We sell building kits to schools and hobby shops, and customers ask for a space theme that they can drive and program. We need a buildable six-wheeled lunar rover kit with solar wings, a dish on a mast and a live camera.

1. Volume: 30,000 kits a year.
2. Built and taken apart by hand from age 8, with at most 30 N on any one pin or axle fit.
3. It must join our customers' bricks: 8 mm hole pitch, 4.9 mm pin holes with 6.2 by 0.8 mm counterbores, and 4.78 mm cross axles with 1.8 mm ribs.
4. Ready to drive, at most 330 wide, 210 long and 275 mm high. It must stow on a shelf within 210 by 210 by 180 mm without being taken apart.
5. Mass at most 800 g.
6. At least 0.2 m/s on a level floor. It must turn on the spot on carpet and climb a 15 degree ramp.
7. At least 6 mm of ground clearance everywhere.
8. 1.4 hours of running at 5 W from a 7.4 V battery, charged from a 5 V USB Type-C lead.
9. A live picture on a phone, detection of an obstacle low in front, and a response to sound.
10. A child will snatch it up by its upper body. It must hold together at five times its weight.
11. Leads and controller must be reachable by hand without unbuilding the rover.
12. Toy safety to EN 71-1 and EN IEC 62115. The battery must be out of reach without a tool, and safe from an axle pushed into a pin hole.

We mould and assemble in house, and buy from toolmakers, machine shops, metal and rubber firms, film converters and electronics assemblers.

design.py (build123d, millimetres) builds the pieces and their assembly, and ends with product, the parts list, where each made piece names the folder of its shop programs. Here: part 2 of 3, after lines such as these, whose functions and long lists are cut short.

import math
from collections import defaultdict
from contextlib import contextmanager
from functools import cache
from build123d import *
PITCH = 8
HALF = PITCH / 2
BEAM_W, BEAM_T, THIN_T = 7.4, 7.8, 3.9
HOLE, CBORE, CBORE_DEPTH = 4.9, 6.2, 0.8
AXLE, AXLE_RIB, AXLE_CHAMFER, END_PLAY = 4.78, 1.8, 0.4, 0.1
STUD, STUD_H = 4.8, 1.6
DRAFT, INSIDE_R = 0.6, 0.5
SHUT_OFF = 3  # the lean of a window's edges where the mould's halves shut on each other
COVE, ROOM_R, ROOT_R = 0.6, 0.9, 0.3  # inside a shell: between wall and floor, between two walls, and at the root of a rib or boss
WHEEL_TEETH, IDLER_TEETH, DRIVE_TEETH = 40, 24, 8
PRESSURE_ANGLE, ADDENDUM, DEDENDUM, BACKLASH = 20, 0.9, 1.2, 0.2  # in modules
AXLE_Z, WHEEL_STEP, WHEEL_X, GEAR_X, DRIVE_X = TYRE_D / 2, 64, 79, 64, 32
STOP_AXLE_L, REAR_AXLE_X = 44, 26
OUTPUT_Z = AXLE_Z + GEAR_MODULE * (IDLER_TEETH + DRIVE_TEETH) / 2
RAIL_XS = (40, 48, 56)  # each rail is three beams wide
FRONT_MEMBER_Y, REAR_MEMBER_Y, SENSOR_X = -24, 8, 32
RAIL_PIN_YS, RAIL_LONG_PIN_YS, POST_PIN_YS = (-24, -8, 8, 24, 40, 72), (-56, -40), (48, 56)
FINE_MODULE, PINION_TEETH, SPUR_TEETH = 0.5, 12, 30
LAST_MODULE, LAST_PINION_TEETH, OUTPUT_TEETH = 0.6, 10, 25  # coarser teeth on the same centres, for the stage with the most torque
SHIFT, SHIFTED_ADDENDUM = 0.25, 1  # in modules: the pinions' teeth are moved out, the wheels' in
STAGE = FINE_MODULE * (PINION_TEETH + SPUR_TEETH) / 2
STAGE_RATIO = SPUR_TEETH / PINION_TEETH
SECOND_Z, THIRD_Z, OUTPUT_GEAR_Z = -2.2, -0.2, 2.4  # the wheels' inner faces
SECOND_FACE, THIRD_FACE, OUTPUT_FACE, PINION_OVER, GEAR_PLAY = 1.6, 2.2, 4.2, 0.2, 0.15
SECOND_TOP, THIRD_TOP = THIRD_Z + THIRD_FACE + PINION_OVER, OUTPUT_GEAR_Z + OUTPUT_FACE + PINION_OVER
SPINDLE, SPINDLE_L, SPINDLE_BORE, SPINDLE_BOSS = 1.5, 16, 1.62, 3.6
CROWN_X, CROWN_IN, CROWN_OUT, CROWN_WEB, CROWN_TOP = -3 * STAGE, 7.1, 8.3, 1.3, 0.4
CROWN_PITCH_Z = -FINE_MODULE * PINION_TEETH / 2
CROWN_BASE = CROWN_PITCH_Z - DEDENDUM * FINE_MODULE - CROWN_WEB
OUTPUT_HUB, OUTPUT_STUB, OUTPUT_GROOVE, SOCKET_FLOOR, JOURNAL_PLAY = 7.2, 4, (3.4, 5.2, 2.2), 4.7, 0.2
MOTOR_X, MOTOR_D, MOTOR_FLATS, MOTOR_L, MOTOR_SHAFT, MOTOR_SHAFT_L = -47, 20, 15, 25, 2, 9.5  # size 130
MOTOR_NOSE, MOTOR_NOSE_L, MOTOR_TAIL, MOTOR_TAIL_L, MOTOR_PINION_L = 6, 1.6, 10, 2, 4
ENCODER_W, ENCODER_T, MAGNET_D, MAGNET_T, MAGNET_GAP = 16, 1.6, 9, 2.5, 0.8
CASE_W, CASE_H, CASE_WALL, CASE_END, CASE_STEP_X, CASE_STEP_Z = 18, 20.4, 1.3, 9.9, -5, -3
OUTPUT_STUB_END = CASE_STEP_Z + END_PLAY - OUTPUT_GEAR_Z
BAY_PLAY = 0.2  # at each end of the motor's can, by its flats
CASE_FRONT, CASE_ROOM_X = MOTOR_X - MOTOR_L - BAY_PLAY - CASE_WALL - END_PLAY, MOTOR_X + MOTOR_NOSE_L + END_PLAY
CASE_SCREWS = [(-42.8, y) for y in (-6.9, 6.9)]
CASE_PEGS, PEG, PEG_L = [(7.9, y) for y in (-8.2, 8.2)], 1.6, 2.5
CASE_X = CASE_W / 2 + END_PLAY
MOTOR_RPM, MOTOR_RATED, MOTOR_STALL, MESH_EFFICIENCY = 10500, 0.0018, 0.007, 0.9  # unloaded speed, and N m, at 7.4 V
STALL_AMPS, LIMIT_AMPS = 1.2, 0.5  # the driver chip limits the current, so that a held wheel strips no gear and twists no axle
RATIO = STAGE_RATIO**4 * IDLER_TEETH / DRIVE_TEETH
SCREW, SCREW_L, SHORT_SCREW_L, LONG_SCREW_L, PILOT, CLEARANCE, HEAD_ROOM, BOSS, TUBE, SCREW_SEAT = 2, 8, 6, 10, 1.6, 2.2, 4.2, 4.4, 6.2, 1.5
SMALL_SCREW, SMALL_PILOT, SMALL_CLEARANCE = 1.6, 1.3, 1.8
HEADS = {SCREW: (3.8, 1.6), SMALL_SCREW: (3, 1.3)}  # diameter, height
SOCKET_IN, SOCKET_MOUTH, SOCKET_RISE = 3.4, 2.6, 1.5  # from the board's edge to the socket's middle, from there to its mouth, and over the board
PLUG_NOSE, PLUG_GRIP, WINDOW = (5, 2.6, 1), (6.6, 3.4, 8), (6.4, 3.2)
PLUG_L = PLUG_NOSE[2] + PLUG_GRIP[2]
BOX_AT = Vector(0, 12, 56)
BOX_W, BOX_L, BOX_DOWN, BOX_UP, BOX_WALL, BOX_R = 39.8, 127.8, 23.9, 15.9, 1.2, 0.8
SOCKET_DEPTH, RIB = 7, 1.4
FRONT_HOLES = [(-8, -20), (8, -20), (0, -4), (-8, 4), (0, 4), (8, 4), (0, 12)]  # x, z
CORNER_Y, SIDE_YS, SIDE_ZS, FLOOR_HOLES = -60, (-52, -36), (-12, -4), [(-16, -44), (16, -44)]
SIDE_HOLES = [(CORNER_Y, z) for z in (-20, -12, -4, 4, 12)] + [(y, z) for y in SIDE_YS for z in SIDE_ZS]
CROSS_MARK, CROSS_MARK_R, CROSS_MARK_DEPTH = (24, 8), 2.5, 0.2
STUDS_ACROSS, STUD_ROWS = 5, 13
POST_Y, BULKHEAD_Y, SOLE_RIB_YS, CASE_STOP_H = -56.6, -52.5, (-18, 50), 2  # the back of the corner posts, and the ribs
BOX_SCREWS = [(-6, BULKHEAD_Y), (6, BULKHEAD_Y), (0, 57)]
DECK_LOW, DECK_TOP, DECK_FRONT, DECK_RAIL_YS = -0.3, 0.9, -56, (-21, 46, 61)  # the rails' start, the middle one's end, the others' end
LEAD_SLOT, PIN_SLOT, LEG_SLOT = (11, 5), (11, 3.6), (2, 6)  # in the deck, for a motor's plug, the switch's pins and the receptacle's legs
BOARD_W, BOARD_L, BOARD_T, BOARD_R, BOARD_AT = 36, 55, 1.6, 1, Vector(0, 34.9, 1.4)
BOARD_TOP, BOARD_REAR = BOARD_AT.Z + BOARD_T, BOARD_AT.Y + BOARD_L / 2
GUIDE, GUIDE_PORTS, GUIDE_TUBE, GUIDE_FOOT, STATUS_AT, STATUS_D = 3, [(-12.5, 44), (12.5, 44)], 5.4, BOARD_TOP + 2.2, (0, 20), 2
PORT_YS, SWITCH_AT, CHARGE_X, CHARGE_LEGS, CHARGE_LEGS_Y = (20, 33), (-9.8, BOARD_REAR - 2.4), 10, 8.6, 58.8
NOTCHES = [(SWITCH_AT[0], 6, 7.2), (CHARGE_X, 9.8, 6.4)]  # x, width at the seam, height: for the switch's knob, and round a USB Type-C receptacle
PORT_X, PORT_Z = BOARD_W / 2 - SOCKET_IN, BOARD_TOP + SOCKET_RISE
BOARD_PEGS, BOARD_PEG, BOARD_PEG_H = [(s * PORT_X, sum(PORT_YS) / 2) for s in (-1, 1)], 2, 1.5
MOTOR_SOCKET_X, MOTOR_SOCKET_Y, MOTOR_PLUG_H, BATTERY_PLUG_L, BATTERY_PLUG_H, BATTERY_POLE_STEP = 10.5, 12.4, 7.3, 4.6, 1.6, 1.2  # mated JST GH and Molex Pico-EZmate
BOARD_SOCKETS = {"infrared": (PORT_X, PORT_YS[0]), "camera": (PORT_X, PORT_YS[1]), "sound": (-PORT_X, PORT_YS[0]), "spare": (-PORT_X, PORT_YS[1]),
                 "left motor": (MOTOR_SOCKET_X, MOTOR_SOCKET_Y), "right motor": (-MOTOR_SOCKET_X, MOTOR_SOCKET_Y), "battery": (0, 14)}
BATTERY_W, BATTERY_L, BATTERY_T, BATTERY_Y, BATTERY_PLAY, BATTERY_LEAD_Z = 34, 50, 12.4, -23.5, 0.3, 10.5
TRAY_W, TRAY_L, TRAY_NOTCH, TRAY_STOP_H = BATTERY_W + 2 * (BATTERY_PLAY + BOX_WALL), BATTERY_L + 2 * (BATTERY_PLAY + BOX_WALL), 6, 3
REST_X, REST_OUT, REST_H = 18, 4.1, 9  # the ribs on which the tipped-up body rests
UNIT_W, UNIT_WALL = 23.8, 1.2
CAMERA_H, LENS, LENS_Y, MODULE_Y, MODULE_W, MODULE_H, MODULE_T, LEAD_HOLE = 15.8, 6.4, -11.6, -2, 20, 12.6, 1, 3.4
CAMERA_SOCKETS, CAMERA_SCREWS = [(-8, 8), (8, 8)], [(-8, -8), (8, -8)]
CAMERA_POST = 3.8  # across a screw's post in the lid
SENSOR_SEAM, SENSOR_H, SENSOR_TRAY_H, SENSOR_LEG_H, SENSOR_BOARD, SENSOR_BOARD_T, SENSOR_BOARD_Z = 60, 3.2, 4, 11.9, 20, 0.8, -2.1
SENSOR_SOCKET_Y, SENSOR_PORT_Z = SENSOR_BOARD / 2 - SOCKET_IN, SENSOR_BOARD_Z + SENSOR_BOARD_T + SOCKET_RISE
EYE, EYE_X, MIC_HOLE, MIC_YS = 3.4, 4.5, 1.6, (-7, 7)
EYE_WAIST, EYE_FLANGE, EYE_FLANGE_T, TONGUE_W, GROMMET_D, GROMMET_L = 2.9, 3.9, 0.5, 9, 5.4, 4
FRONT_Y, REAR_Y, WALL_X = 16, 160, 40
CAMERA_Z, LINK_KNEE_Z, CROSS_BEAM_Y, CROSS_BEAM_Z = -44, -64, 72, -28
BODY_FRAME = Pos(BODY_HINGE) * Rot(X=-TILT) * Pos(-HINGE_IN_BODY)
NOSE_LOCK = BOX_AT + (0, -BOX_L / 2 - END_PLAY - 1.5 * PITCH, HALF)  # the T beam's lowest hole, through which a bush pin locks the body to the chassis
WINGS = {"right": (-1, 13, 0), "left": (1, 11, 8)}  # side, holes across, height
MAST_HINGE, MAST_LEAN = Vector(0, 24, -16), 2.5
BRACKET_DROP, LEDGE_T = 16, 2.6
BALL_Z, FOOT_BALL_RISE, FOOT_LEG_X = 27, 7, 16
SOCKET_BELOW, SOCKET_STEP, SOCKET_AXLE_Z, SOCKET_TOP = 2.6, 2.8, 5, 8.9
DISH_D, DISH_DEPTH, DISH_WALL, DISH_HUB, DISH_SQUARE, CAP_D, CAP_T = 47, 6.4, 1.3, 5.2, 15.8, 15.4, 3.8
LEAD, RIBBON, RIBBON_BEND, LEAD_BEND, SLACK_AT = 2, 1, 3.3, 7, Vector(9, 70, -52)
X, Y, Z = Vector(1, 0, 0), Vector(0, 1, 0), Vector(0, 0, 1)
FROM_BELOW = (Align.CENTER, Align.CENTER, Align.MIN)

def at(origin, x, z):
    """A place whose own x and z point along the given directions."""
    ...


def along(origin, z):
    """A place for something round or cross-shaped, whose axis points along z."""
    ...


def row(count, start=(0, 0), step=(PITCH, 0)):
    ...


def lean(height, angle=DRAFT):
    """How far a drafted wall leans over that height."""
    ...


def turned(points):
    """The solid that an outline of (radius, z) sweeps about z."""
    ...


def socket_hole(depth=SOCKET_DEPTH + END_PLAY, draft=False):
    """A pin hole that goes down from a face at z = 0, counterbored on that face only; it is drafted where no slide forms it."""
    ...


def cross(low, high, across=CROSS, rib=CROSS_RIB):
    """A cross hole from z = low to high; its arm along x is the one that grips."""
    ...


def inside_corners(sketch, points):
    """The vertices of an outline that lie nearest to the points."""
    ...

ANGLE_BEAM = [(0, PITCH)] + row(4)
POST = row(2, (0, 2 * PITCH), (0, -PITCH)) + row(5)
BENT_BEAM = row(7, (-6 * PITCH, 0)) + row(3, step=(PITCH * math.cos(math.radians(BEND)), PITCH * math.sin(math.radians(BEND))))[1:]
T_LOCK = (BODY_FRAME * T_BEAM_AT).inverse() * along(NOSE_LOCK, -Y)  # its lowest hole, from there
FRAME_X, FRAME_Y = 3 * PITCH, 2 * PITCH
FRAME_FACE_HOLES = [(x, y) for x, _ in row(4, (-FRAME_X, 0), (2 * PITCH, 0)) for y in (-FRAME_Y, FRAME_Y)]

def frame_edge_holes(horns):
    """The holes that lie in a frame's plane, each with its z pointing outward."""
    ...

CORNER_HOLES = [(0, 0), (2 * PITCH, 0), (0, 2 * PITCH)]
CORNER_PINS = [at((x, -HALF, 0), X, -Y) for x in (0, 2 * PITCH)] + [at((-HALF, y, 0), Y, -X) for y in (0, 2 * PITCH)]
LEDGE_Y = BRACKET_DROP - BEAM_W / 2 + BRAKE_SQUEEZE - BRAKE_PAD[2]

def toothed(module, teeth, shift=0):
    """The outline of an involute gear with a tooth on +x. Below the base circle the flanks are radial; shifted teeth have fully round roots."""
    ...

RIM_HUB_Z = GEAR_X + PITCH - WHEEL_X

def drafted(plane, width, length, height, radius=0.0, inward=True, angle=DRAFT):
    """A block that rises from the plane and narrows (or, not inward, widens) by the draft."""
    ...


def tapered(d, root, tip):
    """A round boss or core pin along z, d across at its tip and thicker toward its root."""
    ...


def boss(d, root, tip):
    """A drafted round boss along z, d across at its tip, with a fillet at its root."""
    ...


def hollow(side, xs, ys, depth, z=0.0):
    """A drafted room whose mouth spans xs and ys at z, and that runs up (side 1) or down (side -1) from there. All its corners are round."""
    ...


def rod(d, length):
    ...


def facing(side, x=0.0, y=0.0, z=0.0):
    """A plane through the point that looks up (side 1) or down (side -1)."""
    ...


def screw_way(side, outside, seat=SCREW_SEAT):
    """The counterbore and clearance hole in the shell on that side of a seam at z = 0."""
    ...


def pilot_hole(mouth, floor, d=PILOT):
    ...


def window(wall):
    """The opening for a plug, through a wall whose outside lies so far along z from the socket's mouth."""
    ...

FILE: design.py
def make_crown_gear():
    """The crown wheel that the motor's pinion drives, with the next stage's pinion; z = 0 is the motor's axis."""
    root, tip = CROWN_PITCH_Z - DEDENDUM * FINE_MODULE, CROWN_PITCH_Z + 0.8 * FINE_MODULE
    half = lambda z: (math.pi - 2.5 * BACKLASH) * FINE_MODULE / 4 - (z - CROWN_PITCH_Z) * math.tan(math.radians(PRESSURE_ANGLE))
    with BuildPart() as tooth:
        with BuildSketch(Plane.YZ.offset(CROWN_IN)):
            Polygon((-half(root), root), (half(root), root), (half(tip), tip), (-half(tip), tip), align=None)
        extrude(amount=CROWN_OUT - CROWN_IN - END_PLAY)
    with BuildPart() as part:
        with Locations((0, 0, CROWN_BASE)):
            Cylinder(CROWN_OUT, CROWN_WEB, align=FROM_BELOW)
            add(Solid.extrude(toothed(FINE_MODULE, PINION_TEETH, SHIFT), Z * (CROWN_TOP - CROWN_BASE)))
        with PolarLocations(0, SPUR_TEETH):
            add(tooth.part)
        Cylinder(SPINDLE_BORE / 2, SPINDLE_L, mode=Mode.SUBTRACT)
    return part.part


def output_groove():
    """The coring of the last wheel's inner face."""
    inner, outer, depth = OUTPUT_GROOVE
    return turned([(inner, 0), (outer, 0), (outer - lean(depth), depth), (inner + lean(depth), depth)])


def make_output_gear():
    """The last wheel; its hub runs in the outer case and takes a cross axle, its stub runs in the inner case."""
    stub, shoulder = OUTPUT_STUB_END, CASE_STEP_Z + CASE_WALL + GEAR_PLAY - OUTPUT_GEAR_Z
    top = CASE_W / 2 - END_PLAY - OUTPUT_GEAR_Z
    with BuildPart() as part:
        extrude(toothed(LAST_MODULE, OUTPUT_TEETH, -SHIFT), amount=OUTPUT_FACE)
        add(turned([(0, stub), (OUTPUT_STUB / 2 - 0.5, stub), (OUTPUT_STUB / 2 - 0.5, shoulder), (OUTPUT_STUB / 2, shoulder), (OUTPUT_STUB / 2 + lean(-shoulder), 0),
                    (OUTPUT_HUB / 2 + 0.8, 0), (OUTPUT_HUB / 2 + 0.8, CASE_W / 2 - CASE_WALL - GEAR_PLAY - OUTPUT_GEAR_Z),
                    (OUTPUT_HUB / 2, CASE_W / 2 - CASE_WALL - GEAR_PLAY - OUTPUT_GEAR_Z), (OUTPUT_HUB / 2, top), (0, top)]))
        add([cross(SOCKET_FLOOR - OUTPUT_GEAR_Z, CASE_W), output_groove()], mode=Mode.SUBTRACT)
    return part.part


# spindle x, and the z of its gear's two ends
SPINDLES = [(CROWN_X, CROWN_BASE, CROWN_TOP), (-2 * STAGE, SECOND_Z, SECOND_TOP), (-STAGE, THIRD_Z, THIRD_TOP)]


def case_block(side, inset):
    """A case half filled up to the seam, so much smaller all round; the inner half steps back to let a screw post pass."""
    length, middle = CASE_END - CASE_FRONT, (CASE_END + CASE_FRONT) / 2
    with BuildPart() as part:
        add(drafted(facing(side, middle), length - 2 * inset, CASE_H - 2 * inset, CASE_W / 2 - inset))
        if side < 0:
            add(drafted(facing(side, CASE_STEP_X + CASE_H / 2 - inset, 0, CASE_STEP_Z + inset), CASE_H, 2 * CASE_H, CASE_W, inward=False), mode=Mode.SUBTRACT)
            fillet(part.edges().sort_by_distance((CASE_STEP_X - inset, 0, CASE_STEP_Z + inset))[0], COVE + inset)
    return part.part


def motor_bay(side):
    """The motor's can lies open between the two side plates; the walls at its ends lean back toward the seam."""
    deep = CASE_W / 2 - CASE_WALL
    with BuildPart() as part:
        add(drafted(facing(side, MOTOR_X - MOTOR_L / 2), MOTOR_L + 2 * (BAY_PLAY + lean(deep, SHUT_OFF)), CASE_H + PITCH, deep, angle=SHUT_OFF))
        fillet(part.edges().filter_by(Axis.Y).group_by(Axis((0, 0, 0), side * Z))[-1], COVE)
    return part.part


def motor_seats():
    """The motor's nose and tail are clamped between the halves. The steel that forms a seat ends in a cone, which shuts cleanly on the cavity."""
    seat = lambda r: turned([(0, -MOTOR_NOSE_L - r), (r, -MOTOR_NOSE_L), (r, MOTOR_NOSE_L), (0, MOTOR_NOSE_L)])
    return [along((x, 0, 0), X) * seat(d / 2) for d, x in ((MOTOR_NOSE, MOTOR_X + MOTOR_NOSE_L / 2), (MOTOR_TAIL, CASE_FRONT))]


def make_case(side):
    """The inner (side -1) or outer (side 1) half of a gearbox."""
    floor, across = side * (CASE_W / 2 - CASE_WALL), (CASE_WALL - CASE_H / 2, CASE_H / 2 - CASE_WALL)
    rooms = [(CASE_END, abs(floor))] if side > 0 else [(CASE_STEP_X, abs(floor)), (CASE_END, -CASE_STEP_Z - CASE_WALL)]
    with BuildPart() as part:
        add(case_block(side, 0))
        for end, depth in rooms:
            add(hollow(side, (CASE_ROOM_X, end - CASE_WALL), across, depth), mode=Mode.SUBTRACT)
        with Locations(*CASE_SCREWS):
            add(tapered(TUBE, floor, 0))
        with Locations(*CASE_PEGS):
            add(tapered(PEG + 1.8, floor if side > 0 else CASE_STEP_Z + CASE_WALL, 0))
            add(tapered(PEG, 0, -PEG_L + 1), mode=Mode.ADD) if side > 0 else add(tapered(PEG - 0.04, END_PLAY, -PEG_L + 0.8), mode=Mode.SUBTRACT)
        for x, low, high in SPINDLES:
            tip = high + GEAR_PLAY if side > 0 else low - GEAR_PLAY
            with Locations((x, 0)):
                add(boss(SPINDLE_BOSS, floor, tip))
                Cylinder(SPINDLE / 2 + 0.02, SPINDLE_L + 2 * END_PLAY, mode=Mode.SUBTRACT)
        with Locations(*CASE_SCREWS):
            add(screw_way(1, CASE_W / 2) if side > 0 else pilot_hole(END_PLAY, floor), mode=Mode.SUBTRACT)
        add(motor_bay(side), mode=Mode.SUBTRACT)
        add(motor_seats(), mode=Mode.SUBTRACT)
        Cylinder(((OUTPUT_HUB if side > 0 else OUTPUT_STUB - 1) + JOURNAL_PLAY) / 2, CASE_W + 1, mode=Mode.SUBTRACT)
    return part.part


def make_motor():
    """Size 130 can with its encoder board; the shaft points along +z from the front face."""
    tail = -MOTOR_L - MOTOR_TAIL_L
    with BuildPart() as part:
        with BuildSketch():
            Circle(MOTOR_D / 2)
            Rectangle(MOTOR_FLATS, MOTOR_D + 1, mode=Mode.INTERSECT)
        extrude(amount=-MOTOR_L)
        add(turned([(0, tail), (MOTOR_TAIL / 2, tail), (MOTOR_TAIL / 2, -1), (MOTOR_NOSE / 2, -1), (MOTOR_NOSE / 2, MOTOR_NOSE_L), (0, MOTOR_NOSE_L)]))
        with Locations((0, 0, tail - ENCODER_T)):
            Box(MOTOR_FLATS, ENCODER_W, ENCODER_T, align=FROM_BELOW)
        Cylinder(MOTOR_SHAFT / 2 + 0.02, 4 * MOTOR_L, mode=Mode.SUBTRACT)
    return part.part


def make_rotor():
    """The motor's shaft with the encoder's magnet; armature and knurl are left off"""
    magnet, r = -MOTOR_L - MOTOR_TAIL_L - ENCODER_T - MAGNET_GAP, MOTOR_SHAFT / 2
    return turned([(0, magnet - MAGNET_T), (MAGNET_D / 2, magnet - MAGNET_T), (MAGNET_D / 2, magnet), (r, magnet), (r, MOTOR_SHAFT_L - 0.2), (r - 0.2, MOTOR_SHAFT_L), (0, MOTOR_SHAFT_L)])


def make_spindle():
    r, c = SPINDLE / 2, 0.15
    return turned([(0, 0), (r - c, 0), (r, c), (r, SPINDLE_L - c), (r - c, SPINDLE_L), (0, SPINDLE_L)])


def make_screw(d, length):
    r, head, high = d / 2, HEADS[d][0] / 2, HEADS[d][1]
    with BuildPart() as part:
        add(turned([(0, -length), (0.2, -length), (r, 0.8 * d - length), (r, 0), (head, 0), (head, 0.6 * high), (0.7 * head, high), (0, high)]))
        add(cross(high - r, 2 * high, d, 0.5), mode=Mode.SUBTRACT)
    return part.part


# ================================================================ controller
FLOOR_SOCKETS = [along((x, y, -BOX_DOWN), -Z) for x, y in FLOOR_HOLES]
BOX_PORTS = {name: along((x + math.copysign(SOCKET_MOUTH, x), y, PORT_Z), math.copysign(1, x) * X) for name, (x, y) in BOARD_SOCKETS.items() if y in PORT_YS}
BOX_PORT_DEPTH = BOX_W / 2 - PORT_X - SOCKET_MOUTH


def box_block(side, inset):
    """A shell of the controller filled up to the seam, so much smaller all round."""
    return drafted(facing(side), BOX_W - 2 * inset, BOX_L - 2 * inset, (BOX_UP if side > 0 else BOX_DOWN) - inset, max(BOX_R - inset, 0))


def box_sockets(side):
    """The mouths of the pin holes in one shell's walls, each with its z pointing outward."""
    front = [along((x, -BOX_L / 2, z), -Y) for x, z in FRONT_HOLES if z * side > 0]
    return front + [along((s * BOX_W / 2, y, z), s * X) for s in (-1, 1) for y, z in SIDE_HOLES if z * side > 0]


def box_outputs():
    return [along((s * (BOX_W / 2 - BOX_WALL / 2), WHEEL_STEP - BOX_AT.Y, OUTPUT_Z - BOX_AT.Z), s * X) for s in (-1, 1)]


def cross_mark():
    """The shallow cross round the front holes."""
    with BuildPart() as part:
        with BuildSketch(Plane.XZ.offset(BOX_L / 2 - CROSS_MARK_DEPTH)) as mark:
            with Locations((0, HALF)):
                Rectangle(*CROSS_MARK)
                Rectangle(CROSS_MARK[1], CROSS_MARK[0] - 1)
            fillet(inside_corners(mark.sketch_local, [(i * CROSS_MARK[1] / 2, HALF + j * CROSS_MARK[1] / 2) for i in (-1, 1) for j in (-1, 1)]), CROSS_MARK_R)
        extrude(amount=1)
    return part.part


def box_notches():
    """Openings for the switch's knob and the charging socket, open toward the seam."""
    return [drafted(facing(1, x, BOX_L / 2), width, 4 * BOX_WALL, height, angle=SHUT_OFF) for x, width, height in NOTCHES]


def guide_way():
    """The bore that holds a light guide's end over its lamp."""
    return tapered(GUIDE, BOX_UP + END_PLAY, GUIDE_FOOT - END_PLAY)


ROOM_X, ROOM_Y = BOX_W / 2 - BOX_WALL, BOX_L / 2 - BOX_WALL
CATCH_X, CATCH_Y = BOX_W / 2 - SOCKET_DEPTH + END_PLAY, SOCKET_DEPTH - END_PLAY - BOX_L / 2  # the roots of the inner walls behind which the pins' beads snap


def box_shell(side, rooms):
    """A shell with the deck's seat, and the room between its corner posts and its two front walls.
    rooms: the others, each as its xs and ys at the root of the walls, and the height of its floor."""
    deep = (BOX_UP if side > 0 else BOX_DOWN) - BOX_WALL
    slant, seat = lean(deep), DECK_TOP if side > 0 else -DECK_LOW
    mouth = lambda span, wall: (max(min(span) - slant, -wall), min(max(span) + slant, wall))
    with BuildPart() as part:
        add(box_block(side, 0))
        for xs, ys, floor in [((-CATCH_X, CATCH_X), (-ROOM_Y, CATCH_Y - RIB), 0), *rooms]:
            add(hollow(side, mouth(xs, ROOM_X), mouth(ys, ROOM_Y), deep - floor), mode=Mode.SUBTRACT)
        add(drafted(facing(side, 0, (POST_Y - slant + ROOM_Y) / 2), 2 * ROOM_X, ROOM_Y - POST_Y + slant, seat, ROOM_R), mode=Mode.SUBTRACT)
        for x, z in FRONT_HOLES:  # sleeves of the holes next to floor or roof
            if side * z > deep - HALF:
                add(drafted(facing(-side, x, -BOX_L / 2 + SOCKET_DEPTH / 2, side * deep), PITCH + 3 if x else BEAM_W, SOCKET_DEPTH - RIB, deep - side * z + BEAM_W / 2))
    return part.part

def make_box_base():
    deep, across, half = BOX_DOWN - BOX_WALL, (-ROOM_X, ROOM_X), (PITCH - RIB) / 2
    sole, to_deck = BOX_AT.Z - OUTPUT_Z + CASE_H / 2 + END_PLAY / 2, deep + DECK_LOW
    (ahead, behind), stop = SIDE_YS, WHEEL_STEP - BOX_AT.Y + CASE_FRONT - END_PLAY
    webs_end = behind + half + RIB
    # the side pins snap behind inner walls, which webs or the corner post tie to the outer wall at both ends
    rooms = [((s * (CATCH_X + RIB), s * ROOM_X), ys, 0) for s in (-1, 1) for ys in ((POST_Y, ahead + half), (behind - half, behind + half))]
    rooms += [((-CATCH_X, CATCH_X), (CATCH_Y, webs_end + HALF), 0), (across, (ahead + half + RIB, behind - half - RIB), 0)]
    # the gearboxes stand between a low rib and the rear wall
    rooms += [(across, (webs_end, stop - RIB), 0), (across, (stop, ROOM_Y), 0), (across, (webs_end, ROOM_Y), CASE_STOP_H)]
    with BuildPart() as part:
        add(box_shell(-1, rooms))
        # between the screws' tubes a bulkhead stops an axle that is pushed into a front hole
        add(drafted(facing(1, 0, BULKHEAD_Y, -deep), 2 * BOX_SCREWS[1][0], RIB, to_deck))
        for y in SOLE_RIB_YS:  # the gearboxes lie on these
            add(drafted(facing(1, 0, y, -deep), BOX_W - 1.5 * BOX_WALL, RIB, deep - sole))
        for x, y in FLOOR_HOLES:
            add(drafted(facing(1, x - math.copysign(0.2, x), y, -deep), BEAM_W - 0.6, BEAM_W, SOCKET_DEPTH - BOX_WALL))
        for s in (-1, 1):
            add(drafted(facing(-1, s * REST_X, BOX_L / 2 + REST_OUT / 2 - BOX_WALL / 4), RIB, REST_OUT + BOX_WALL / 2, REST_H))
        with Locations(*BOX_SCREWS):
            add(boss(TUBE, -deep, DECK_LOW))
            add(screw_way(-1, BOX_DOWN), mode=Mode.SUBTRACT)
        with Locations(*box_sockets(-1)):
            add(socket_hole(PITCH - END_PLAY), mode=Mode.SUBTRACT)
        with Locations(*FLOOR_SOCKETS):
            add(socket_hole(draft=True), mode=Mode.SUBTRACT)
        with Locations(*box_outputs()):
            Cylinder(CBORE / 2, 2 * BOX_WALL, mode=Mode.SUBTRACT)
        add(cross_mark(), mode=Mode.SUBTRACT)
    return part.part


def make_deck():
    """It lies in the seam and centres the lid, holds the gearboxes down, and carries the battery's tray and the board"""
    half, rear, tray_rear = BOX_W / 2 - BOX_WALL - END_PLAY, BOX_L / 2 - BOX_WALL - END_PLAY, BATTERY_Y + TRAY_L / 2
    start, middle_end, end = DECK_RAIL_YS
    rail_h = DECK_LOW - (OUTPUT_Z + CASE_H / 2 - BOX_AT.Z)
    tray_x, tray_y = (size / 2 - BOX_WALL + lean(BATTERY_T) for size in (TRAY_W, TRAY_L))
    with BuildPart() as part:
        with BuildSketch(Plane.XY.offset(DECK_LOW)):
            with Locations((0, (DECK_FRONT + rear) / 2)):
                RectangleRounded(2 * half, rear - DECK_FRONT, ROOM_R)
            with Locations(*[(s * MOTOR_SOCKET_X, tray_rear + LEAD_SLOT[1] / 2) for s in (-1, 1)]):
                RectangleRounded(*LEAD_SLOT, INSIDE_R, mode=Mode.SUBTRACT)
            with Locations(SWITCH_AT):
                RectangleRounded(*PIN_SLOT, INSIDE_R, mode=Mode.SUBTRACT)
            with Locations((CHARGE_X, CHARGE_LEGS_Y)), GridLocations(CHARGE_LEGS, 0, 2, 1):
                RectangleRounded(*LEG_SLOT, INSIDE_R, mode=Mode.SUBTRACT)
        extrude(amount=DECK_TOP - DECK_LOW)
        for x, stop in ((RIB / 2 - half, end), (0, middle_end), (half - RIB / 2, end)):  # the motors' leads run between these rails
            add(drafted(facing(-1, x, (start + stop) / 2, DECK_LOW), RIB, stop - start, rail_h))
        add(drafted(facing(1, 0, BATTERY_Y, DECK_TOP), TRAY_W, TRAY_L, BATTERY_T))
        fillet([part.edges().sort_by_distance((s * TRAY_W / 2, tray_rear, BATTERY_T / 2))[0] for s in (-1, 1)], ROOM_R + BOX_WALL)  # to clear the lid's round corners
        roots = [(x, 0, DECK_LOW) for x in (RIB - half, -RIB / 2, RIB / 2, half - RIB)] + [(0, BATTERY_Y - TRAY_L / 2, DECK_TOP)]
        fillet([part.edges().sort_by_distance(root)[0] for root in roots], ROOT_R)
        add(hollow(-1, (-tray_x, tray_x), (BATTERY_Y - tray_y, BATTERY_Y + tray_y), BATTERY_T, DECK_TOP + BATTERY_T), mode=Mode.SUBTRACT)
        add(drafted(facing(1, 0, tray_rear, BATTERY_LEAD_Z - RIBBON), TRAY_NOTCH, 4 * BOX_WALL, PITCH, inward=False), mode=Mode.SUBTRACT)
        with Locations(*BOARD_PEGS, BOX_SCREWS[2], *[BOARD_SOCKETS[f"{side} motor"] for side in ("left", "right")]):  # the board lies on these
            add(tapered(BOSS, DECK_TOP, BOARD_AT.Z))
        with Locations(*BOARD_PEGS):
            add(tapered(BOARD_PEG, BOARD_AT.Z, BOARD_TOP + BOARD_PEG_H))
        for x, width, _ in NOTCHES:  # tongues that close the lid's notches up to the board
            add(drafted(facing(1, x, BOX_L / 2 - RIB / 2), width - 2 * END_PLAY, RIB, BOARD_TOP - END_PLAY, angle=SHUT_OFF))
        with Locations(*BOX_SCREWS):
            Cylinder(CLEARANCE / 2, PITCH, mode=Mode.SUBTRACT)
    return part.part


def make_box_lid():
    deep, across, tray_rear = BOX_UP - BOX_WALL, (-ROOM_X, ROOM_X), BATTERY_Y + TRAY_L / 2
    grid = [p for x, _ in row(STUDS_ACROSS, (-2 * PITCH, 0)) for p in row(STUD_ROWS, (x, CORNER_Y), (0, PITCH))]
    # a bulkhead shuts the battery off from the front holes, and a rib backs the rear wall of its tray
    ahead, behind = BULKHEAD_Y - RIB / 2, BULKHEAD_Y + RIB / 2
    rooms = [(across, (POST_Y, ahead), 0), ((-CATCH_X, CATCH_X), (CATCH_Y, ahead), 0),
             (across, (behind, tray_rear), 0), (across, (tray_rear + RIB, ROOM_Y), 0), (across, (behind, ROOM_Y), TRAY_STOP_H)]
    with BuildPart() as part:
        add(box_shell(1, rooms))
        with Locations(*[p for p in grid if p != STATUS_AT]):
            add(tapered(STUD, BOX_UP, BOX_UP + STUD_H))
        for x, y in BOX_SCREWS:
            tip = BOARD_TOP if y > 0 else DECK_TOP
            with Locations((x, y)):
                add(boss(BOSS, deep, tip))
                add(pilot_hole(tip - END_PLAY, LONG_SCREW_L), mode=Mode.SUBTRACT)
        with Locations(*BOARD_PEGS):  # posts that take the deck's pegs and hold the board down
            add(boss(BOSS, deep, BOARD_TOP))
            add(pilot_hole(BOARD_TOP - END_PLAY, LONG_SCREW_L, CLEARANCE), mode=Mode.SUBTRACT)
        with Locations(*GUIDE_PORTS):
            add(boss(GUIDE_TUBE, deep, GUIDE_FOOT))
            add(guide_way(), mode=Mode.SUBTRACT)
        with Locations((*STATUS_AT, BOX_UP)):
            Cylinder(STATUS_D / 2, 3 * BOX_WALL, mode=Mode.SUBTRACT)
        with Locations(*box_sockets(1)):
            add(socket_hole(PITCH - END_PLAY), mode=Mode.SUBTRACT)
        with Locations(*BOX_PORTS.values()):
            add(window(BOX_PORT_DEPTH), mode=Mode.SUBTRACT)
        add([cross_mark(), *box_notches()], mode=Mode.SUBTRACT)
    return part.part


def bare_board(width, length, thickness, holes):
    with BuildPart() as part:
        with BuildSketch():
            RectangleRounded(width, length, BOARD_R)
            with Locations(*holes):
                Circle(CLEARANCE / 2, mode=Mode.SUBTRACT)
        extrude(amount=thickness)
    return part.part


BOARD_HOLES = [(x, y - BOARD_AT.Y) for x, y in BOARD_PEGS + BOX_SCREWS[2:]]


def make_main_board():
    return bare_board(BOARD_W, BOARD_L, BOARD_T, BOARD_HOLES)


def make_battery():
    """Two pouch cells in a shrink sleeve."""
    with BuildPart() as part:
        Box(BATTERY_W, BATTERY_L, BATTERY_T, align=FROM_BELOW)
        fillet(part.edges(), 1.5)
    return part.part


def make_plug():
    """A lead's plug from the socket's mouth outward: its nose, and the soft grip that the window squeezes."""
    with BuildPart() as part:
        Box(*PLUG_NOSE, align=FROM_BELOW)
        with Locations((0, 0, PLUG_NOSE[2])):
            Box(*PLUG_GRIP, align=FROM_BELOW)
    return part.part


# ================================================================ camera and sensors
CAMERA_MOUTHS = [along((x, y, -CAMERA_H / 2), -Z) for x, y in CAMERA_SOCKETS]


def unit_block(side, height, inset):
    return drafted(facing(side), UNIT_W - 2 * inset, UNIT_W - 2 * inset, height - inset, max(BOX_R - inset, 0))


def camera_openings():
    """The seats of lens and lead, half in each shell."""
    return [along((0, s * UNIT_W / 2 - 2 * UNIT_WALL, 0), Y) * rod(d, 4 * UNIT_WALL) for s, d in ((-1, LENS + END_PLAY), (1, LEAD_HOLE))]


def camera_dimples():
    return [along((s * UNIT_W / 2, 0, -HALF), s * X) * tapered(HOLE, 1, -CROSS_MARK_DEPTH) for s in (-1, 1)]


def make_camera_shell(side):
    """The lower (side -1) or upper (side 1) half of the camera."""
    deep, wall = CAMERA_H / 2 - UNIT_WALL, UNIT_W / 2 - UNIT_WALL
    # the screws' posts fill the front corners, and in the lower half the pins' sockets fill the rear ones
    post, socket = CAMERA_SCREWS[1][0] - (CAMERA_POST if side > 0 else TUBE) / 2 + lean(deep), CAMERA_SOCKETS[1][0] - BEAM_W / 2 + lean(deep)
    rooms = [(post, (-wall, 0), deep), (wall, (-post, wall if side > 0 else socket), deep)]
    if side < 0:
        rooms += [(socket, (-post, wall), deep), (wall, (-post, wall), CAMERA_H / 2 - SOCKET_DEPTH)]
    with BuildPart() as part:
        add(unit_block(side, CAMERA_H / 2, 0))
        for half, ys, depth in rooms:
            add(hollow(side, (-half, half), ys, depth), mode=Mode.SUBTRACT)
        for s in (-1, 1):
            for way in (-1, 1):  # the slot that takes the module's board
                add(drafted(facing(-side, s * (UNIT_W / 2 - 2), MODULE_Y + way * (MODULE_T / 2 + END_PLAY / 2 + UNIT_WALL / 2), side * deep), 3, UNIT_WALL, deep - 1))
        with Locations(*CAMERA_SCREWS):
            add(pilot_hole(-END_PLAY, deep - 0.6) if side > 0 else screw_way(-1, CAMERA_H / 2), mode=Mode.SUBTRACT)
        if side < 0:
            with Locations(*CAMERA_MOUTHS):
                add(socket_hole(draft=True), mode=Mode.SUBTRACT)
            add(camera_dimples(), mode=Mode.SUBTRACT)
        add(camera_openings(), mode=Mode.SUBTRACT)
    return part.part


def make_grommet():
    """The strain relief on the camera's lead; its neck lies in the rear wall, whose outside is at z = 0."""
    r, neck, bore, inside = GROMMET_D / 2, LEAD_HOLE / 2, LEAD / 2, -UNIT_WALL - END_PLAY
    return turned([(bore, inside - UNIT_WALL), (r, inside - UNIT_WALL), (r, inside), (neck, inside), (neck, 0), (r, 0), (neck, GROMMET_L), (bore, GROMMET_L)])


def make_camera_module():
    """Board, shielded radio, lens holder and lens; it looks along -y."""
    front = MODULE_Y - MODULE_T / 2
    with BuildPart() as part:
        with Locations((0, MODULE_Y, 0)):
            Box(MODULE_W, MODULE_T, MODULE_H)
        with Locations((0, MODULE_Y + MODULE_T / 2 + 1.2, 0)):
            Box(14, 2.4, 10)
        with Locations((0, front - 2, 0)):
            Box(8, 4, 8)
        with Locations(along((0, front, 0), -Y)):
            reach = front - LENS_Y
            add(turned([(0, 0), (LENS / 2, 0), (LENS / 2, reach), (LENS / 2 - 0.6, reach), (1, reach - 0.8), (0, reach - 0.6)]))
    return part.part


SENSOR_LEG_X, SENSOR_HOLE_Z, SENSOR_FLOOR = UNIT_W / 2 - SOCKET_DEPTH / 2, BOX_AT.Z + SIDE_ZS[1] - SENSOR_SEAM, UNIT_WALL - SENSOR_TRAY_H
SENSOR_PORT, SENSOR_PORT_DEPTH = along((0, SENSOR_SOCKET_Y + SOCKET_MOUTH, SENSOR_PORT_Z), Y), UNIT_W / 2 - SENSOR_SOCKET_Y - SOCKET_MOUTH
SENSOR_SOCKETS = [along((s * UNIT_W / 2, y, SENSOR_HOLE_Z), s * X) for s in (-1, 1) for y in (-PITCH, 0, PITCH)]
EYES = [along((s * EYE_X, -UNIT_W / 2, 0), -Y) for s in (-1, 1)]


def sensor_openings(kind):
    """The seats of the two windows, or the holes for sound, half in each shell."""
    if kind == "infrared":
        seat = turned([(0, 1), (EYE / 2, 1), (EYE / 2, 0), (EYE_WAIST / 2, -UNIT_WALL), (EYE_WAIST / 2, -2 * UNIT_WALL), (0, -2 * UNIT_WALL)])
        return [eye * seat for eye in EYES]
    return [along((-UNIT_W / 2 - UNIT_WALL, y, 0), X) * rod(MIC_HOLE, 3 * UNIT_WALL) for y in MIC_YS]


def tongue_notch():
    """The gap in a sensor's rear wall that takes the cover's tongue"""
    return drafted(facing(1, 0, UNIT_W / 2, SENSOR_FLOOR), TONGUE_W + END_PLAY, 4 * UNIT_WALL, -SENSOR_FLOOR, inward=False)


def make_sensor_base(kind):
    """A tray on two legs with three pin holes each."""
    slant, stand = lean(SENSOR_TRAY_H), SENSOR_BOARD_Z - SENSOR_FLOOR
    with BuildPart() as part:
        add(unit_block(-1, SENSOR_TRAY_H, 0))
        add([unit_block(-1, SENSOR_TRAY_H, UNIT_WALL), tongue_notch(), *sensor_openings(kind)], mode=Mode.SUBTRACT)
        for s in (-1, 1):
            add(drafted(facing(-1, s * (SENSOR_LEG_X - slant / 2), 0, -SENSOR_TRAY_H), SOCKET_DEPTH - slant, UNIT_W - 2 * slant, SENSOR_LEG_H - SENSOR_TRAY_H, BOX_R))
        with Locations((0, 0, SENSOR_FLOOR)):  # the board lies on these
            Cylinder(BOSS / 2 + 0.5, stand, align=FROM_BELOW)
            with GridLocations(SENSOR_BOARD - 1, SENSOR_BOARD - 1, 2, 2):
                Box(3, 3, stand, align=FROM_BELOW)
        Cylinder(SMALL_CLEARANCE / 2, 4 * SENSOR_TRAY_H, mode=Mode.SUBTRACT)
        with Locations(*SENSOR_SOCKETS):
            add(socket_hole(PITCH), mode=Mode.SUBTRACT)
    return part.part


def make_sensor_cover(kind):
    deep, tip, room = SENSOR_H - UNIT_WALL, SENSOR_BOARD_Z + SENSOR_BOARD_T, UNIT_W / 2 - UNIT_WALL
    with BuildPart() as part:
        add(unit_block(1, SENSOR_H, 0))
        add([unit_block(1, SENSOR_H, UNIT_WALL), *sensor_openings(kind)], mode=Mode.SUBTRACT)
        add(tapered(BOSS, deep, tip))
        # a tongue carries the plug's window, and keeps the cover from turning
        add(drafted(facing(-1, 0, (UNIT_W - UNIT_WALL) / 2), TONGUE_W, UNIT_WALL, -SENSOR_FLOOR - END_PLAY))
        if kind == "infrared":
            add(drafted(facing(-1, 0, -UNIT_W / 4, deep), UNIT_WALL, room, deep))
            add(drafted(facing(-1, 0, END_PLAY - room / 2, deep), UNIT_WALL, room, deep - tip - 2 * END_PLAY))
        add(pilot_hole(tip - END_PLAY, SENSOR_H - 0.7, SMALL_PILOT), mode=Mode.SUBTRACT)
        with Locations(SENSOR_PORT):
            add(window(SENSOR_PORT_DEPTH), mode=Mode.SUBTRACT)
    return part.part


def make_sensor_board():
    return bare_board(SENSOR_BOARD, SENSOR_BOARD, SENSOR_BOARD_T, [(0, 0)])


def make_eye():
    """A dark window that passes infrared light; between its cone and its flange it is shut into the seam."""
    seat = -UNIT_WALL - 0.05
    return turned([(0, seat - EYE_FLANGE_T), (EYE_FLANGE / 2, seat - EYE_FLANGE_T), (EYE_FLANGE / 2, seat), (EYE_WAIST / 2 - 0.03, seat), (EYE / 2 - 0.02, 0), (0, 0)])


# ================================================================ the kit: what each piece is, and where it takes or gives a pin or an axle
WHITE, GREY, BLUE, YELLOW, BLACK = "#f4f3f0 plastic", "#9a9a9a plastic", "#1473e6 plastic", "#f7bd1e plastic", "#1c1c1e plastic"
ABS, ACETAL, NYLON = "ABS", "acetal (POM)", "PA6"
PIECES, HOLES, CROSSES, PINS, AXLES = {}, defaultdict(list), defaultdict(list), defaultdict(list), defaultdict(list)


def made(name, material, finish, folder=None, holes=(), crosses=(), pins=(), axles=()):
    """holes, crosses: their middles; pins, axles: (root, tip)."""
    PIECES[name] = {"folder": folder or name.lower().replace(" ", "_"), "material": material, "finish": finish}
    HOLES[name], CROSSES[name], PINS[name], AXLES[name] = holes, crosses, pins, axles


def stem(holes, start=Location()):
    return start.position, (start * Pos(Z=holes * PITCH)).position


def middles(mouths):
    return [(mouth * Pos(Z=-HALF)).position for mouth in mouths]


ORIGIN = [(0, 0, 0)]
for count in (1, 2, 3, 5, 7, 9, 11, 13):
    made(f"Beam {count}", ABS, WHITE, holes=row(count))
for count in (11, 13):
    made(f"Blue beam {count}", ABS, BLUE, f"beam_{count}", holes=row(count))
made("Thin beam", ABS, WHITE, holes=row(5)[1::2], crosses=row(5)[::2])
made("Name panel", ABS, WHITE, holes=[(x, 0, z) for x, _ in row(7) for z in (-HALF, HALF)])
made("Angle beam", ABS, WHITE, holes=ANGLE_BEAM[:-1], crosses=ANGLE_BEAM[-1:])
made("Post", ABS, WHITE, holes=POST)
made("Bent beam", ABS, WHITE, holes=BENT_BEAM[1:-1], crosses=BENT_BEAM[::8])
made("T beam", ABS, WHITE, holes=row(3, (-PITCH, 0)) + [T_LOCK.position])
made("Frame", ABS, WHITE, holes=FRAME_FACE_HOLES + [h.position for h in frame_edge_holes(0)])
made("Side frame", ABS, WHITE, holes=FRAME_FACE_HOLES + [h.position for h in frame_edge_holes(2)])
made("Corner", ACETAL, WHITE, holes=CORNER_HOLES, pins=[stem(1, p) for p in CORNER_PINS])
made("Cross block", ABS, WHITE, holes=row(2, (-HALF, 0)), crosses=[(0, PITCH)])
made("End connector", ABS, WHITE, holes=ORIGIN, crosses=[(PITCH, 0)])
made("Straight connector", ABS, WHITE, holes=ORIGIN, crosses=[(-PITCH, 0), (PITCH, 0)])
made("Mast bracket", ABS, WHITE, holes=row(3, (-PITCH, 0)) + [(s * PITCH, BRACKET_DROP) for s in (-1, 1)])
made("Pin", ACETAL, GREY, pins=[stem(-1), stem(1)])
made("Blue pin", ACETAL, BLUE, "pin", pins=[stem(-1), stem(1)])
made("Long pin", ACETAL, BLUE, pins=[stem(-1), stem(2)])
made("Axle pin", ACETAL, BLUE, pins=[stem(1)], axles=[stem(-1)])
made("Idler pin", ACETAL, WHITE, pins=[stem(1)], axles=[stem(-1)])
made("Long axle pin", ACETAL, WHITE, pins=[stem(2)], axles=[stem(-1)])
made("Bush pin", ACETAL, BLUE, pins=[stem(2)])
made("Lens pin", ACETAL, BLUE, pins=[stem(1)])
made("Ball axle", ACETAL, WHITE, axles=[stem(1)])
made("Guide pin", "PP", "clear", pins=[stem(1)])
for name, length, finish in (("Axle 16", 16, YELLOW), ("Axle 24", 24, YELLOW), ("Axle 28", 28, BLACK), ("Axle 64", 64, BLACK)):
    made(name, ACETAL, finish, axles=[stem(length / PITCH)])
made("White axle", ACETAL, WHITE, "axle_24", axles=[stem(3)])
made("Stop axle", ACETAL, BLACK, axles=[stem(STOP_AXLE_L / PITCH)])
made("Bush", ACETAL, WHITE, crosses=ORIGIN)
made("Wheel gear", ACETAL, WHITE, crosses=ORIGIN)
made("Idler gear", NYLON, WHITE, crosses=ORIGIN)
made("Drive gear", ACETAL, WHITE, crosses=ORIGIN)
made("Rim", ABS, WHITE, crosses=[(0, 0, RIM_HUB_Z)])
made("Tyre", "TPE", "black rubber")
made("Ball socket", ABS, WHITE, crosses=[(0, 0, SOCKET_AXLE_Z + 1)])
made("Socket ring", ABS, WHITE)
made("Socket liner", "TPE", "grey rubber")
made("Brake pad", "rubber", "grey rubber")
made("Collar ring", ABS, YELLOW, crosses=ORIGIN)
made("Dish", ABS, WHITE, crosses=[(0, 0, DISH_WALL)])
made("Dish cap", ABS, WHITE, crosses=[(0, 0, 1)])
made("Mast bar", ABS, YELLOW, crosses=[(0, 0, 1)])
for side in WINGS:
    made(f"{side.title()} wing sheet", "PET", "#17387f plastic")
made("Inner case", ACETAL, GREY)
made("Outer case", ACETAL, GREY)
made("Motor pinion", ACETAL, WHITE)
made("Crown gear", NYLON, WHITE)
made("Compound gear", ACETAL, WHITE)
made("Third gear", ACETAL, WHITE)
made("Output gear", NYLON, WHITE, crosses=[(0, 0, SOCKET_FLOOR - OUTPUT_GEAR_Z + 2)])
made("Controller base", ABS, WHITE, holes=middles(box_sockets(-1) + FLOOR_SOCKETS))
made("Controller lid", ABS, WHITE, holes=middles(box_sockets(1)))
made("Controller deck", ABS, WHITE)
made("Battery pad", "foam", "black foam")
made("Camera base", ABS, WHITE, holes=middles(CAMERA_MOUTHS))
made("Camera lid", ABS, WHITE)
made("Sensor base", ABS, WHITE, holes=middles(SENSOR_SOCKETS))
made("Infrared base", ABS, WHITE, holes=middles(SENSOR_SOCKETS))
made("Infrared cover", ABS, WHITE)
made("Sound cover", ABS, WHITE)
made("Infrared window", "PC", BLACK)
for name in ("Main board", "Infrared board", "Sound board"):
    made(name, "FR4", "green")
MOTOR = "brushed DC motor, size 130, 7.4 V 2 W, 10500 rpm, 1.2 A stalled, with knurled shaft and two-channel Hall encoder"
PIECES |= {
    "Motor": {"bought": MOTOR, "material": "mild steel S235", "finish": "zinc steel", "grams": 17},
    "Rotor": {"bought": MOTOR, "material": "mild steel S235", "finish": "steel", "grams": 2},
    "Battery": {"bought": "lithium polymer battery of 2 cells 603448, 7.4 V 1000 mAh, with protection board, centre tap, 10k thermistor and Molex Pico-EZmate lead of 4 poles", "finish": "#2f66b5 plastic", "grams": 44},
    "Camera module": {"bought": "Wi-Fi camera module 640 x 480, 3.3 V 0.6 W, with lens and JST SH socket", "finish": BLACK, "grams": 3},
    "Plug": {"bought": "JST SH plug of 4 poles with soft grip, moulded onto a ready-made lead", "material": "TPE", "finish": "white rubber", "grams": 0.3},
    "Grommet": {"bought": "strain relief, moulded onto a ready-made lead", "material": "TPE", "finish": "white rubber", "grams": 0.1},
    "Spindle": {"bought": f"ISO2338 {SPINDLE}x{SPINDLE_L}"},
    "Screw": {"bought": f"TAPPING {SCREW}x{SCREW_L}"},
    "Long screw": {"bought": f"TAPPING {SCREW}x{LONG_SCREW_L}"},
    "Short screw": {"bought": f"TAPPING {SCREW}x{SHORT_SCREW_L}"},
    "Small screw": {"bought": f"TAPPING {SMALL_SCREW}x{SHORT_SCREW_L}"},
}

# ================================================================ the building steps
PLACES, BODIES, JOINS, ORDER = defaultdict(list), defaultdict(list), [], [[]]
JOINTS, COUPLES, DRIVES, TYRES, NAMED = [], [], [], [], {}


def numbers(vector):
    return [round(v, 4) for v in vector]


class Site:
    """A grid that pieces are put on, and the body that they then belong to."""

    def __init__(self, frame, body):
        self.frame, self.body = frame, body

    def point(self, p):
        return (self.frame * Pos(Vector(p))).position

    def way(self, v):
        return self.point(v) - self.frame.position

    def step(self, names, come, travel):
        """come: the side that they come from, or the moves from their place outward."""
        if isinstance(come, list):
            ORDER[-1].append({"put": names, "path": [numbers(self.way(v)) for v in come]})
        else:
            ORDER[-1].append({"put": names} | ({} if come is None else {"from": numbers(self.way(come)), "travel": travel}))

    def copy(self, piece, place, body=None):
        PLACES[piece].append(self.frame * place)
        BODIES[body or self.body].append(name := f"{piece}-{len(PLACES[piece])}")
        return name

    def put(self, piece, places, come=None, travel=40, body=None):
        names = [self.copy(piece, place, body) for place in (places if isinstance(places, list) else [places])]
        self.step(names, come, travel)
        return names if isinstance(places, list) else names[0]

    def beam(self, count, first, run, holes, come=None, travel=40):
        return self.put(f"Beam {count}", at(first, run, holes), come, travel)

    def pins(self, piece, collars, point, come=None, travel=40, body=None):
        """Pins whose longer or pin end points that way; they come from there unless told otherwise."""
        return self.put(piece, [along(p, point) for p in collars], point if come is None else come, travel, body)

    @contextmanager
    def group(self, name, come, travel=60):
        ORDER.append([])
        yield
        steps = ORDER.pop()
        ORDER[-1].append({"group": name, "steps": steps})
        self.step([f"@{name}"], come, travel)

    def via(self, *points):
        """A cable's way: (point, direction) pairs on this grid."""
        return [[self.body, numbers(self.point(p)), numbers(self.way(Vector(v).normalized()))] for p, v in points]

    def hinge(self, name, on, point, axis, moves=None, **more):
        JOINTS.append({"name": name, "type": "hinge", "on": on, "moves": moves or name, "at": numbers(self.point(point)), "axis": numbers(self.way(axis))} | more)


def legs(origin, first, second):
    """A place whose own x and y run along two legs."""
    return at(origin, first, first.cross(second))


def mesh(follows, drive, ratio, follower, driver):
    COUPLES.append({"follows": follows, "drive": drive, "ratio": round(ratio, 5), "between": [follower, driver]})


def next_phase(phase, teeth=PINION_TEETH):
    """How far a pinion is turned whose gap takes a tooth of the wheel on its +x side."""
    return 180 / teeth - (phase - 180) * STAGE_RATIO


SIDES = {"left": 1, "right": -1}
OUTPUT_PHASE = 180 / DRIVE_TEETH
FOOT_FRAME = BODY_FRAME * Pos(MAST_HINGE) * Rot(X=MAST_LEAN)
chassis, box, body = Site(Location(), "chassis"), Site(Pos(BOX_AT), "chassis"), Site(BODY_FRAME, "upper body")
foot = Site(FOOT_FRAME, "mast foot")
mast = Site(Pos(foot.point(Z * BALL_Z)), "mast")
camera = Site(BODY_FRAME * Pos(0, FRONT_Y + PITCH, CAMERA_Z), body.body)
drives = {side: Site(at((s * CASE_X, WHEEL_STEP, OUTPUT_Z), Y, s * X), "chassis") for side, s in SIDES.items()}
sensors = {kind: Site(Pos(s * SENSOR_X, BOX_AT.Y + sum(SIDE_YS) / 2, SENSOR_SEAM), "chassis") for kind, s in (("infrared", 1), ("sound", -1))}

def build_gearbox(side):
    drive = drives[side]
    third = next_phase(OUTPUT_PHASE, LAST_PINION_TEETH)
    second = next_phase(third)
    first = next_phase(second)
    motor_at = at((MOTOR_X, 0, 0), Z, X)
    drive.put("Inner case", Location())
    drive.put("Spindle", [Pos(x, 0, -SPINDLE_L / 2) for x, _, _ in SPINDLES], Z)
    crown = drive.put("Crown gear", Pos(CROWN_X, 0, 0) * Rot(Z=first), Z, body=f"{side} crown")
    with drive.group(f"{side} motor", Z):
        motor, rotor = drive.copy("Motor", motor_at), drive.copy("Rotor", motor_at, f"{side} rotor")
        drive.step([motor, rotor], None, 0)
        pinion = drive.put("Motor pinion", motor_at * Pos(Z=MOTOR_SHAFT_L - MOTOR_PINION_L) * Rot(Z=next_phase(first)), X, body=f"{side} rotor")
    gear_2 = drive.put("Compound gear", Pos(-2 * STAGE, 0, SECOND_Z) * Rot(Z=second), Z, body=f"{side} second gear")
    gear_3 = drive.put("Third gear", Pos(-STAGE, 0, THIRD_Z) * Rot(Z=third), Z, body=f"{side} third gear")
    output = drive.put("Output gear", Pos(Z=OUTPUT_GEAR_Z) * Rot(Z=OUTPUT_PHASE), Z, body=f"{side} output")
    drive.put("Outer case", Location(), Z)
    drive.put("Screw", [Pos(x, y, SCREW_SEAT) for x, y in CASE_SCREWS], Z)
    JOINS.append([pinion, rotor, "press"])
    train = [("output", output, 0), ("third gear", gear_3, -STAGE), ("second gear", gear_2, -2 * STAGE), ("crown", crown, CROWN_X), ("rotor", pinion, MOTOR_X)]
    for name, _, x in train:
        drive.hinge(f"{side} {name}", "chassis", (x, 0, 0), X if name == "rotor" else Z)
    for (slow, wheel, _), (fast, gear, _) in zip(train, train[1:]):
        mesh(f"{side} {fast}", f"{side} {slow}", -STAGE_RATIO, gear, wheel)
    gain, most = RATIO * MESH_EFFICIENCY**5, MOTOR_STALL * LIMIT_AMPS / STALL_AMPS
    # peak is the torque at the current limit, speed that without load
    DRIVES.append({"joint": f"{side} rear wheel", "by": [motor, rotor], "rated": round(MOTOR_RATED * gain, 2), "peak": round(most * gain, 2), "speed": round(MOTOR_RPM * 6 / RATIO)})


def build_controller():
    NAMED["base"] = box.put("Controller base", Location())
    for side in SIDES:
        with box.group(f"{side} gearbox", Z):
            build_gearbox(side)
    box.put("Controller deck", Location(), Z)
    battery = box.put("Battery", Pos(0, BATTERY_Y, DECK_TOP), Z)
    JOINS.append([box.put("Battery pad", Pos(0, BATTERY_Y, DECK_TOP + BATTERY_T), Z), battery, "glue"])
    # the board lies face up and open: battery and motors are plugged in from above, and the lid, on which no lead hangs, goes on last
    box.put("Main board", Pos(BOARD_AT), Z)
    NAMED["lid"] = box.put("Controller lid", Location(), Z)
    box.put("Long screw", [along((x, y, -SCREW_SEAT), -Z) for x, y in BOX_SCREWS], -Z)


def plug_in(site, port, shell):
    """The window squeezes the plug's grip; it pulls out by hand, and its contacts are left off"""
    JOINS.append([site.put("Plug", port, port.z_axis.direction, PLUG_L), shell, "press"])


def build_sensor(kind):
    unit = sensors[kind]
    unit.put("Infrared base" if kind == "infrared" else "Sensor base", Location())
    unit.put(f"{kind.title()} board", Pos(Z=SENSOR_BOARD_Z), Z)
    if kind == "infrared":
        unit.put("Infrared window", EYES, Z)
    cover = unit.put(f"{kind.title()} cover", Location(), Z)
    unit.put("Small screw", along((0, 0, -SENSOR_TRAY_H), -Z), -Z)
    plug_in(unit, SENSOR_PORT, cover)


def build_cross_member(y, corner_x, toward):
    """A beam across, with a corner at each end whose free leg points toward -y or +y."""
    chassis.beam(11, (-RAIL_XS[0], y, AXLE_Z), X, Y)
    chassis.put("Corner", [legs((s * corner_x, y + toward * PITCH, AXLE_Z), -s * X, toward * Y) for s in (-1, 1)], toward * Y)


def build_rail(side):
    s = SIDES[side]
    out, on = s * X, lambda x, y: Vector(s * x, y, AXLE_Z)
    wheels = {f"{side} {name} wheel": y for name, y in (("front", -WHEEL_STEP), ("middle", 0), ("rear", WHEEL_STEP))}
    front, middle, rear = wheels
    inner, centre, outer = RAIL_XS
    chassis.beam(13, on(centre, FRONT_MEMBER_Y), Y, X)
    chassis.pins("Long pin", [on(centre + HALF, y) for y in POST_PIN_YS], -out, out)
    chassis.put("Post", legs(on(inner, WHEEL_STEP), Z, -Y), -out)
    chassis.pins("Pin", [on(centre + HALF, y) for y in RAIL_PIN_YS], out)
    chassis.beam(13, on(outer, -WHEEL_STEP), Y, X, out)
    chassis.beam(5, on(outer, 13 * PITCH - WHEEL_STEP), Y, X, out)
    chassis.pins("Long pin", [on(centre + HALF, y) for y in RAIL_LONG_PIN_YS], -out)
    chassis.beam(5, on(centre, -WHEEL_STEP), Y, X, -out)
    for wheel in (front, middle):
        chassis.put("Stop axle", along(on(centre - HALF, wheels[wheel]), out), -out, 60, wheel)
    chassis.beam(5, on(inner, -WHEEL_STEP), Y, X, -out)
    chassis.put("Axle 64", along(on(REAR_AXLE_X, WHEEL_STEP), out), out, body=rear)
    NAMED[side, "axle gear"] = chassis.put("Idler gear", along(on(DRIVE_X, WHEEL_STEP), out), -out, body=rear)
    gears = {wheel: chassis.put("Wheel gear", along(on(GEAR_X, y), out), out, body=wheel) for wheel, y in wheels.items()}
    for wheel, y in wheels.items():
        chassis.hinge(wheel, "chassis", on(GEAR_X, y), X)
    for name, behind, ahead in (("rear", rear, middle), ("front", middle, front)):
        idler, y, turn = f"{side} {name} idler", wheels[behind] - WHEEL_STEP / 2, Rot(Z=180 / IDLER_TEETH)
        chassis.put("Idler pin", along(on(GEAR_X - HALF, y), -out) * Rot(Z=-180 / IDLER_TEETH), out, body=idler)
        gear = chassis.put("Idler gear", along(on(GEAR_X, y), out) * turn, out, body=idler)
        chassis.hinge(idler, "chassis", on(GEAR_X, y), X)
        mesh(idler, behind, -WHEEL_TEETH / IDLER_TEETH, gear, gears[behind])
        mesh(ahead, idler, -IDLER_TEETH / WHEEL_TEETH, gears[ahead], gear)
    return wheels


def build_chassis():
    front, wall, nose_z = BOX_AT.Y - BOX_L / 2 - END_PLAY, BOX_W / 2 + END_PLAY, NOSE_LOCK.Z
    chassis.put("Pin", [at((x, BOX_AT.Y + y, AXLE_Z + HALF), Y, -Z) for x, y in FLOOR_HOLES], -Z)
    with chassis.group("front cross member", -Z):
        build_cross_member(FRONT_MEMBER_Y, RAIL_XS[0] - PITCH, -1)
    chassis.pins("Pin", [(s * PITCH, front, nose_z) for s in (-1, 1)], -Y)
    NAMED["nose"] = chassis.beam(3, (-PITCH, front - HALF, nose_z), X, Y, -Y)
    wheels = {}
    for (side, s), kind in zip(SIDES.items(), sensors):
        out, ys, (low, high) = s * X, [BOX_AT.Y + y for y in SIDE_YS], [BOX_AT.Z + z for z in SIDE_ZS]
        chassis.pins("Pin", [(s * wall, y, z) for y in ys for z in (low, high)], out)
        chassis.beam(2, (s * (wall + HALF), ys[0], low), Y, X, out)
        chassis.put("End connector", at((s * (wall + HALF), ys[1], low), -Z, X), out)
        with chassis.group(f"{kind} sensor", out):
            build_sensor(kind)
        plug_in(box, BOX_PORTS[kind], NAMED["lid"])
        shaft = lambda x: Pos(Z=x - CASE_X) * Rot(Z=OUTPUT_PHASE)
        drives[side].put("Axle 28", shaft(CASE_X + SOCKET_FLOOR + END_PLAY), Z, body=f"{side} output")
        drives[side].put("Bush", shaft(DRIVE_X - PITCH), Z, body=f"{side} output")
        pinion = drives[side].put("Drive gear", shaft(DRIVE_X), Z, body=f"{side} output")
        with chassis.group(f"{side} rail", out):
            wheels[side] = build_rail(side)
        mesh(f"{side} output", f"{side} rear wheel", -s * IDLER_TEETH / DRIVE_TEETH, pinion, NAMED[side, "axle gear"])
        if s > 0:
            with chassis.group("rear cross member", -X, 100):
                build_cross_member(REAR_MEMBER_Y, RAIL_XS[0], 1)
    for s in (-1, 1):
        chassis.pins("Pin", [(s * RAIL_XS[0], REAR_MEMBER_Y + k * PITCH, AXLE_Z + HALF) for k in (1, 3)], Z, travel=60)
        chassis.beam(3, (s * RAIL_XS[0], REAR_MEMBER_Y + PITCH, AXLE_Z + PITCH), Y, Z, Z, 60)
    return wheels


def build_camera():
    camera.put("Camera base", Location())
    camera.put("Camera module", Location(), Z)
    camera.put("Grommet", along((0, UNIT_W / 2, 0), Y), Z)
    camera.put("Camera lid", Location(), Z)
    camera.put("Short screw", [along((x, y, -SCREW_SEAT), -Z) for x, y in CAMERA_SCREWS], -Z)
    camera.pins("Axle pin", [(x, y, -PITCH) for x, y in CAMERA_SOCKETS], Z, -Z)
    camera.put("End connector", [at((x, y, -2.5 * PITCH), Z, Y) for x, y in CAMERA_SOCKETS], -Z)


def build_mast_foot():
    pad_top = BALL_Z - FOOT_BALL_RISE
    bracket = body.put("Mast bracket", legs(MAST_HINGE - Z * BRACKET_DROP, X, Z))
    for s in (-1, 1):
        NAMED["brake"] = body.put("Brake pad", Pos(MAST_HINGE + (s * FOOT_LEG_X, 0, LEDGE_Y - BRACKET_DROP)), Z)
        JOINS.append([NAMED["brake"], bracket, "glue"])
        body.pins("Pin", [MAST_HINGE + s * (FOOT_LEG_X - HALF) * X], s * X)
        NAMED["mast leg"] = foot.put("End connector", at((s * FOOT_LEG_X, 0, 0), Z, X), s * X)
    foot.put("Axle 16", [Pos(s * FOOT_LEG_X, 0, HALF) for s in (-1, 1)], Z)
    for below in (1.5, 0.5):
        foot.put("Thin beam", Pos(-FOOT_LEG_X, 0, pad_top - below * HALF), Z)


def build_sill(y, z):
    """A beam that lies in the window of an upright frame, pinned to its lower bar."""
    way_in = [Z * (PITCH + 1), Y * 20]
    body.pins("Pin", [(s * 2 * PITCH, y, z - FRAME_Y + HALF) for s in (-1, 1)], Z, way_in)
    body.beam(5, (-2 * PITCH, y, z - FRAME_Y + PITCH), X, Z, way_in)
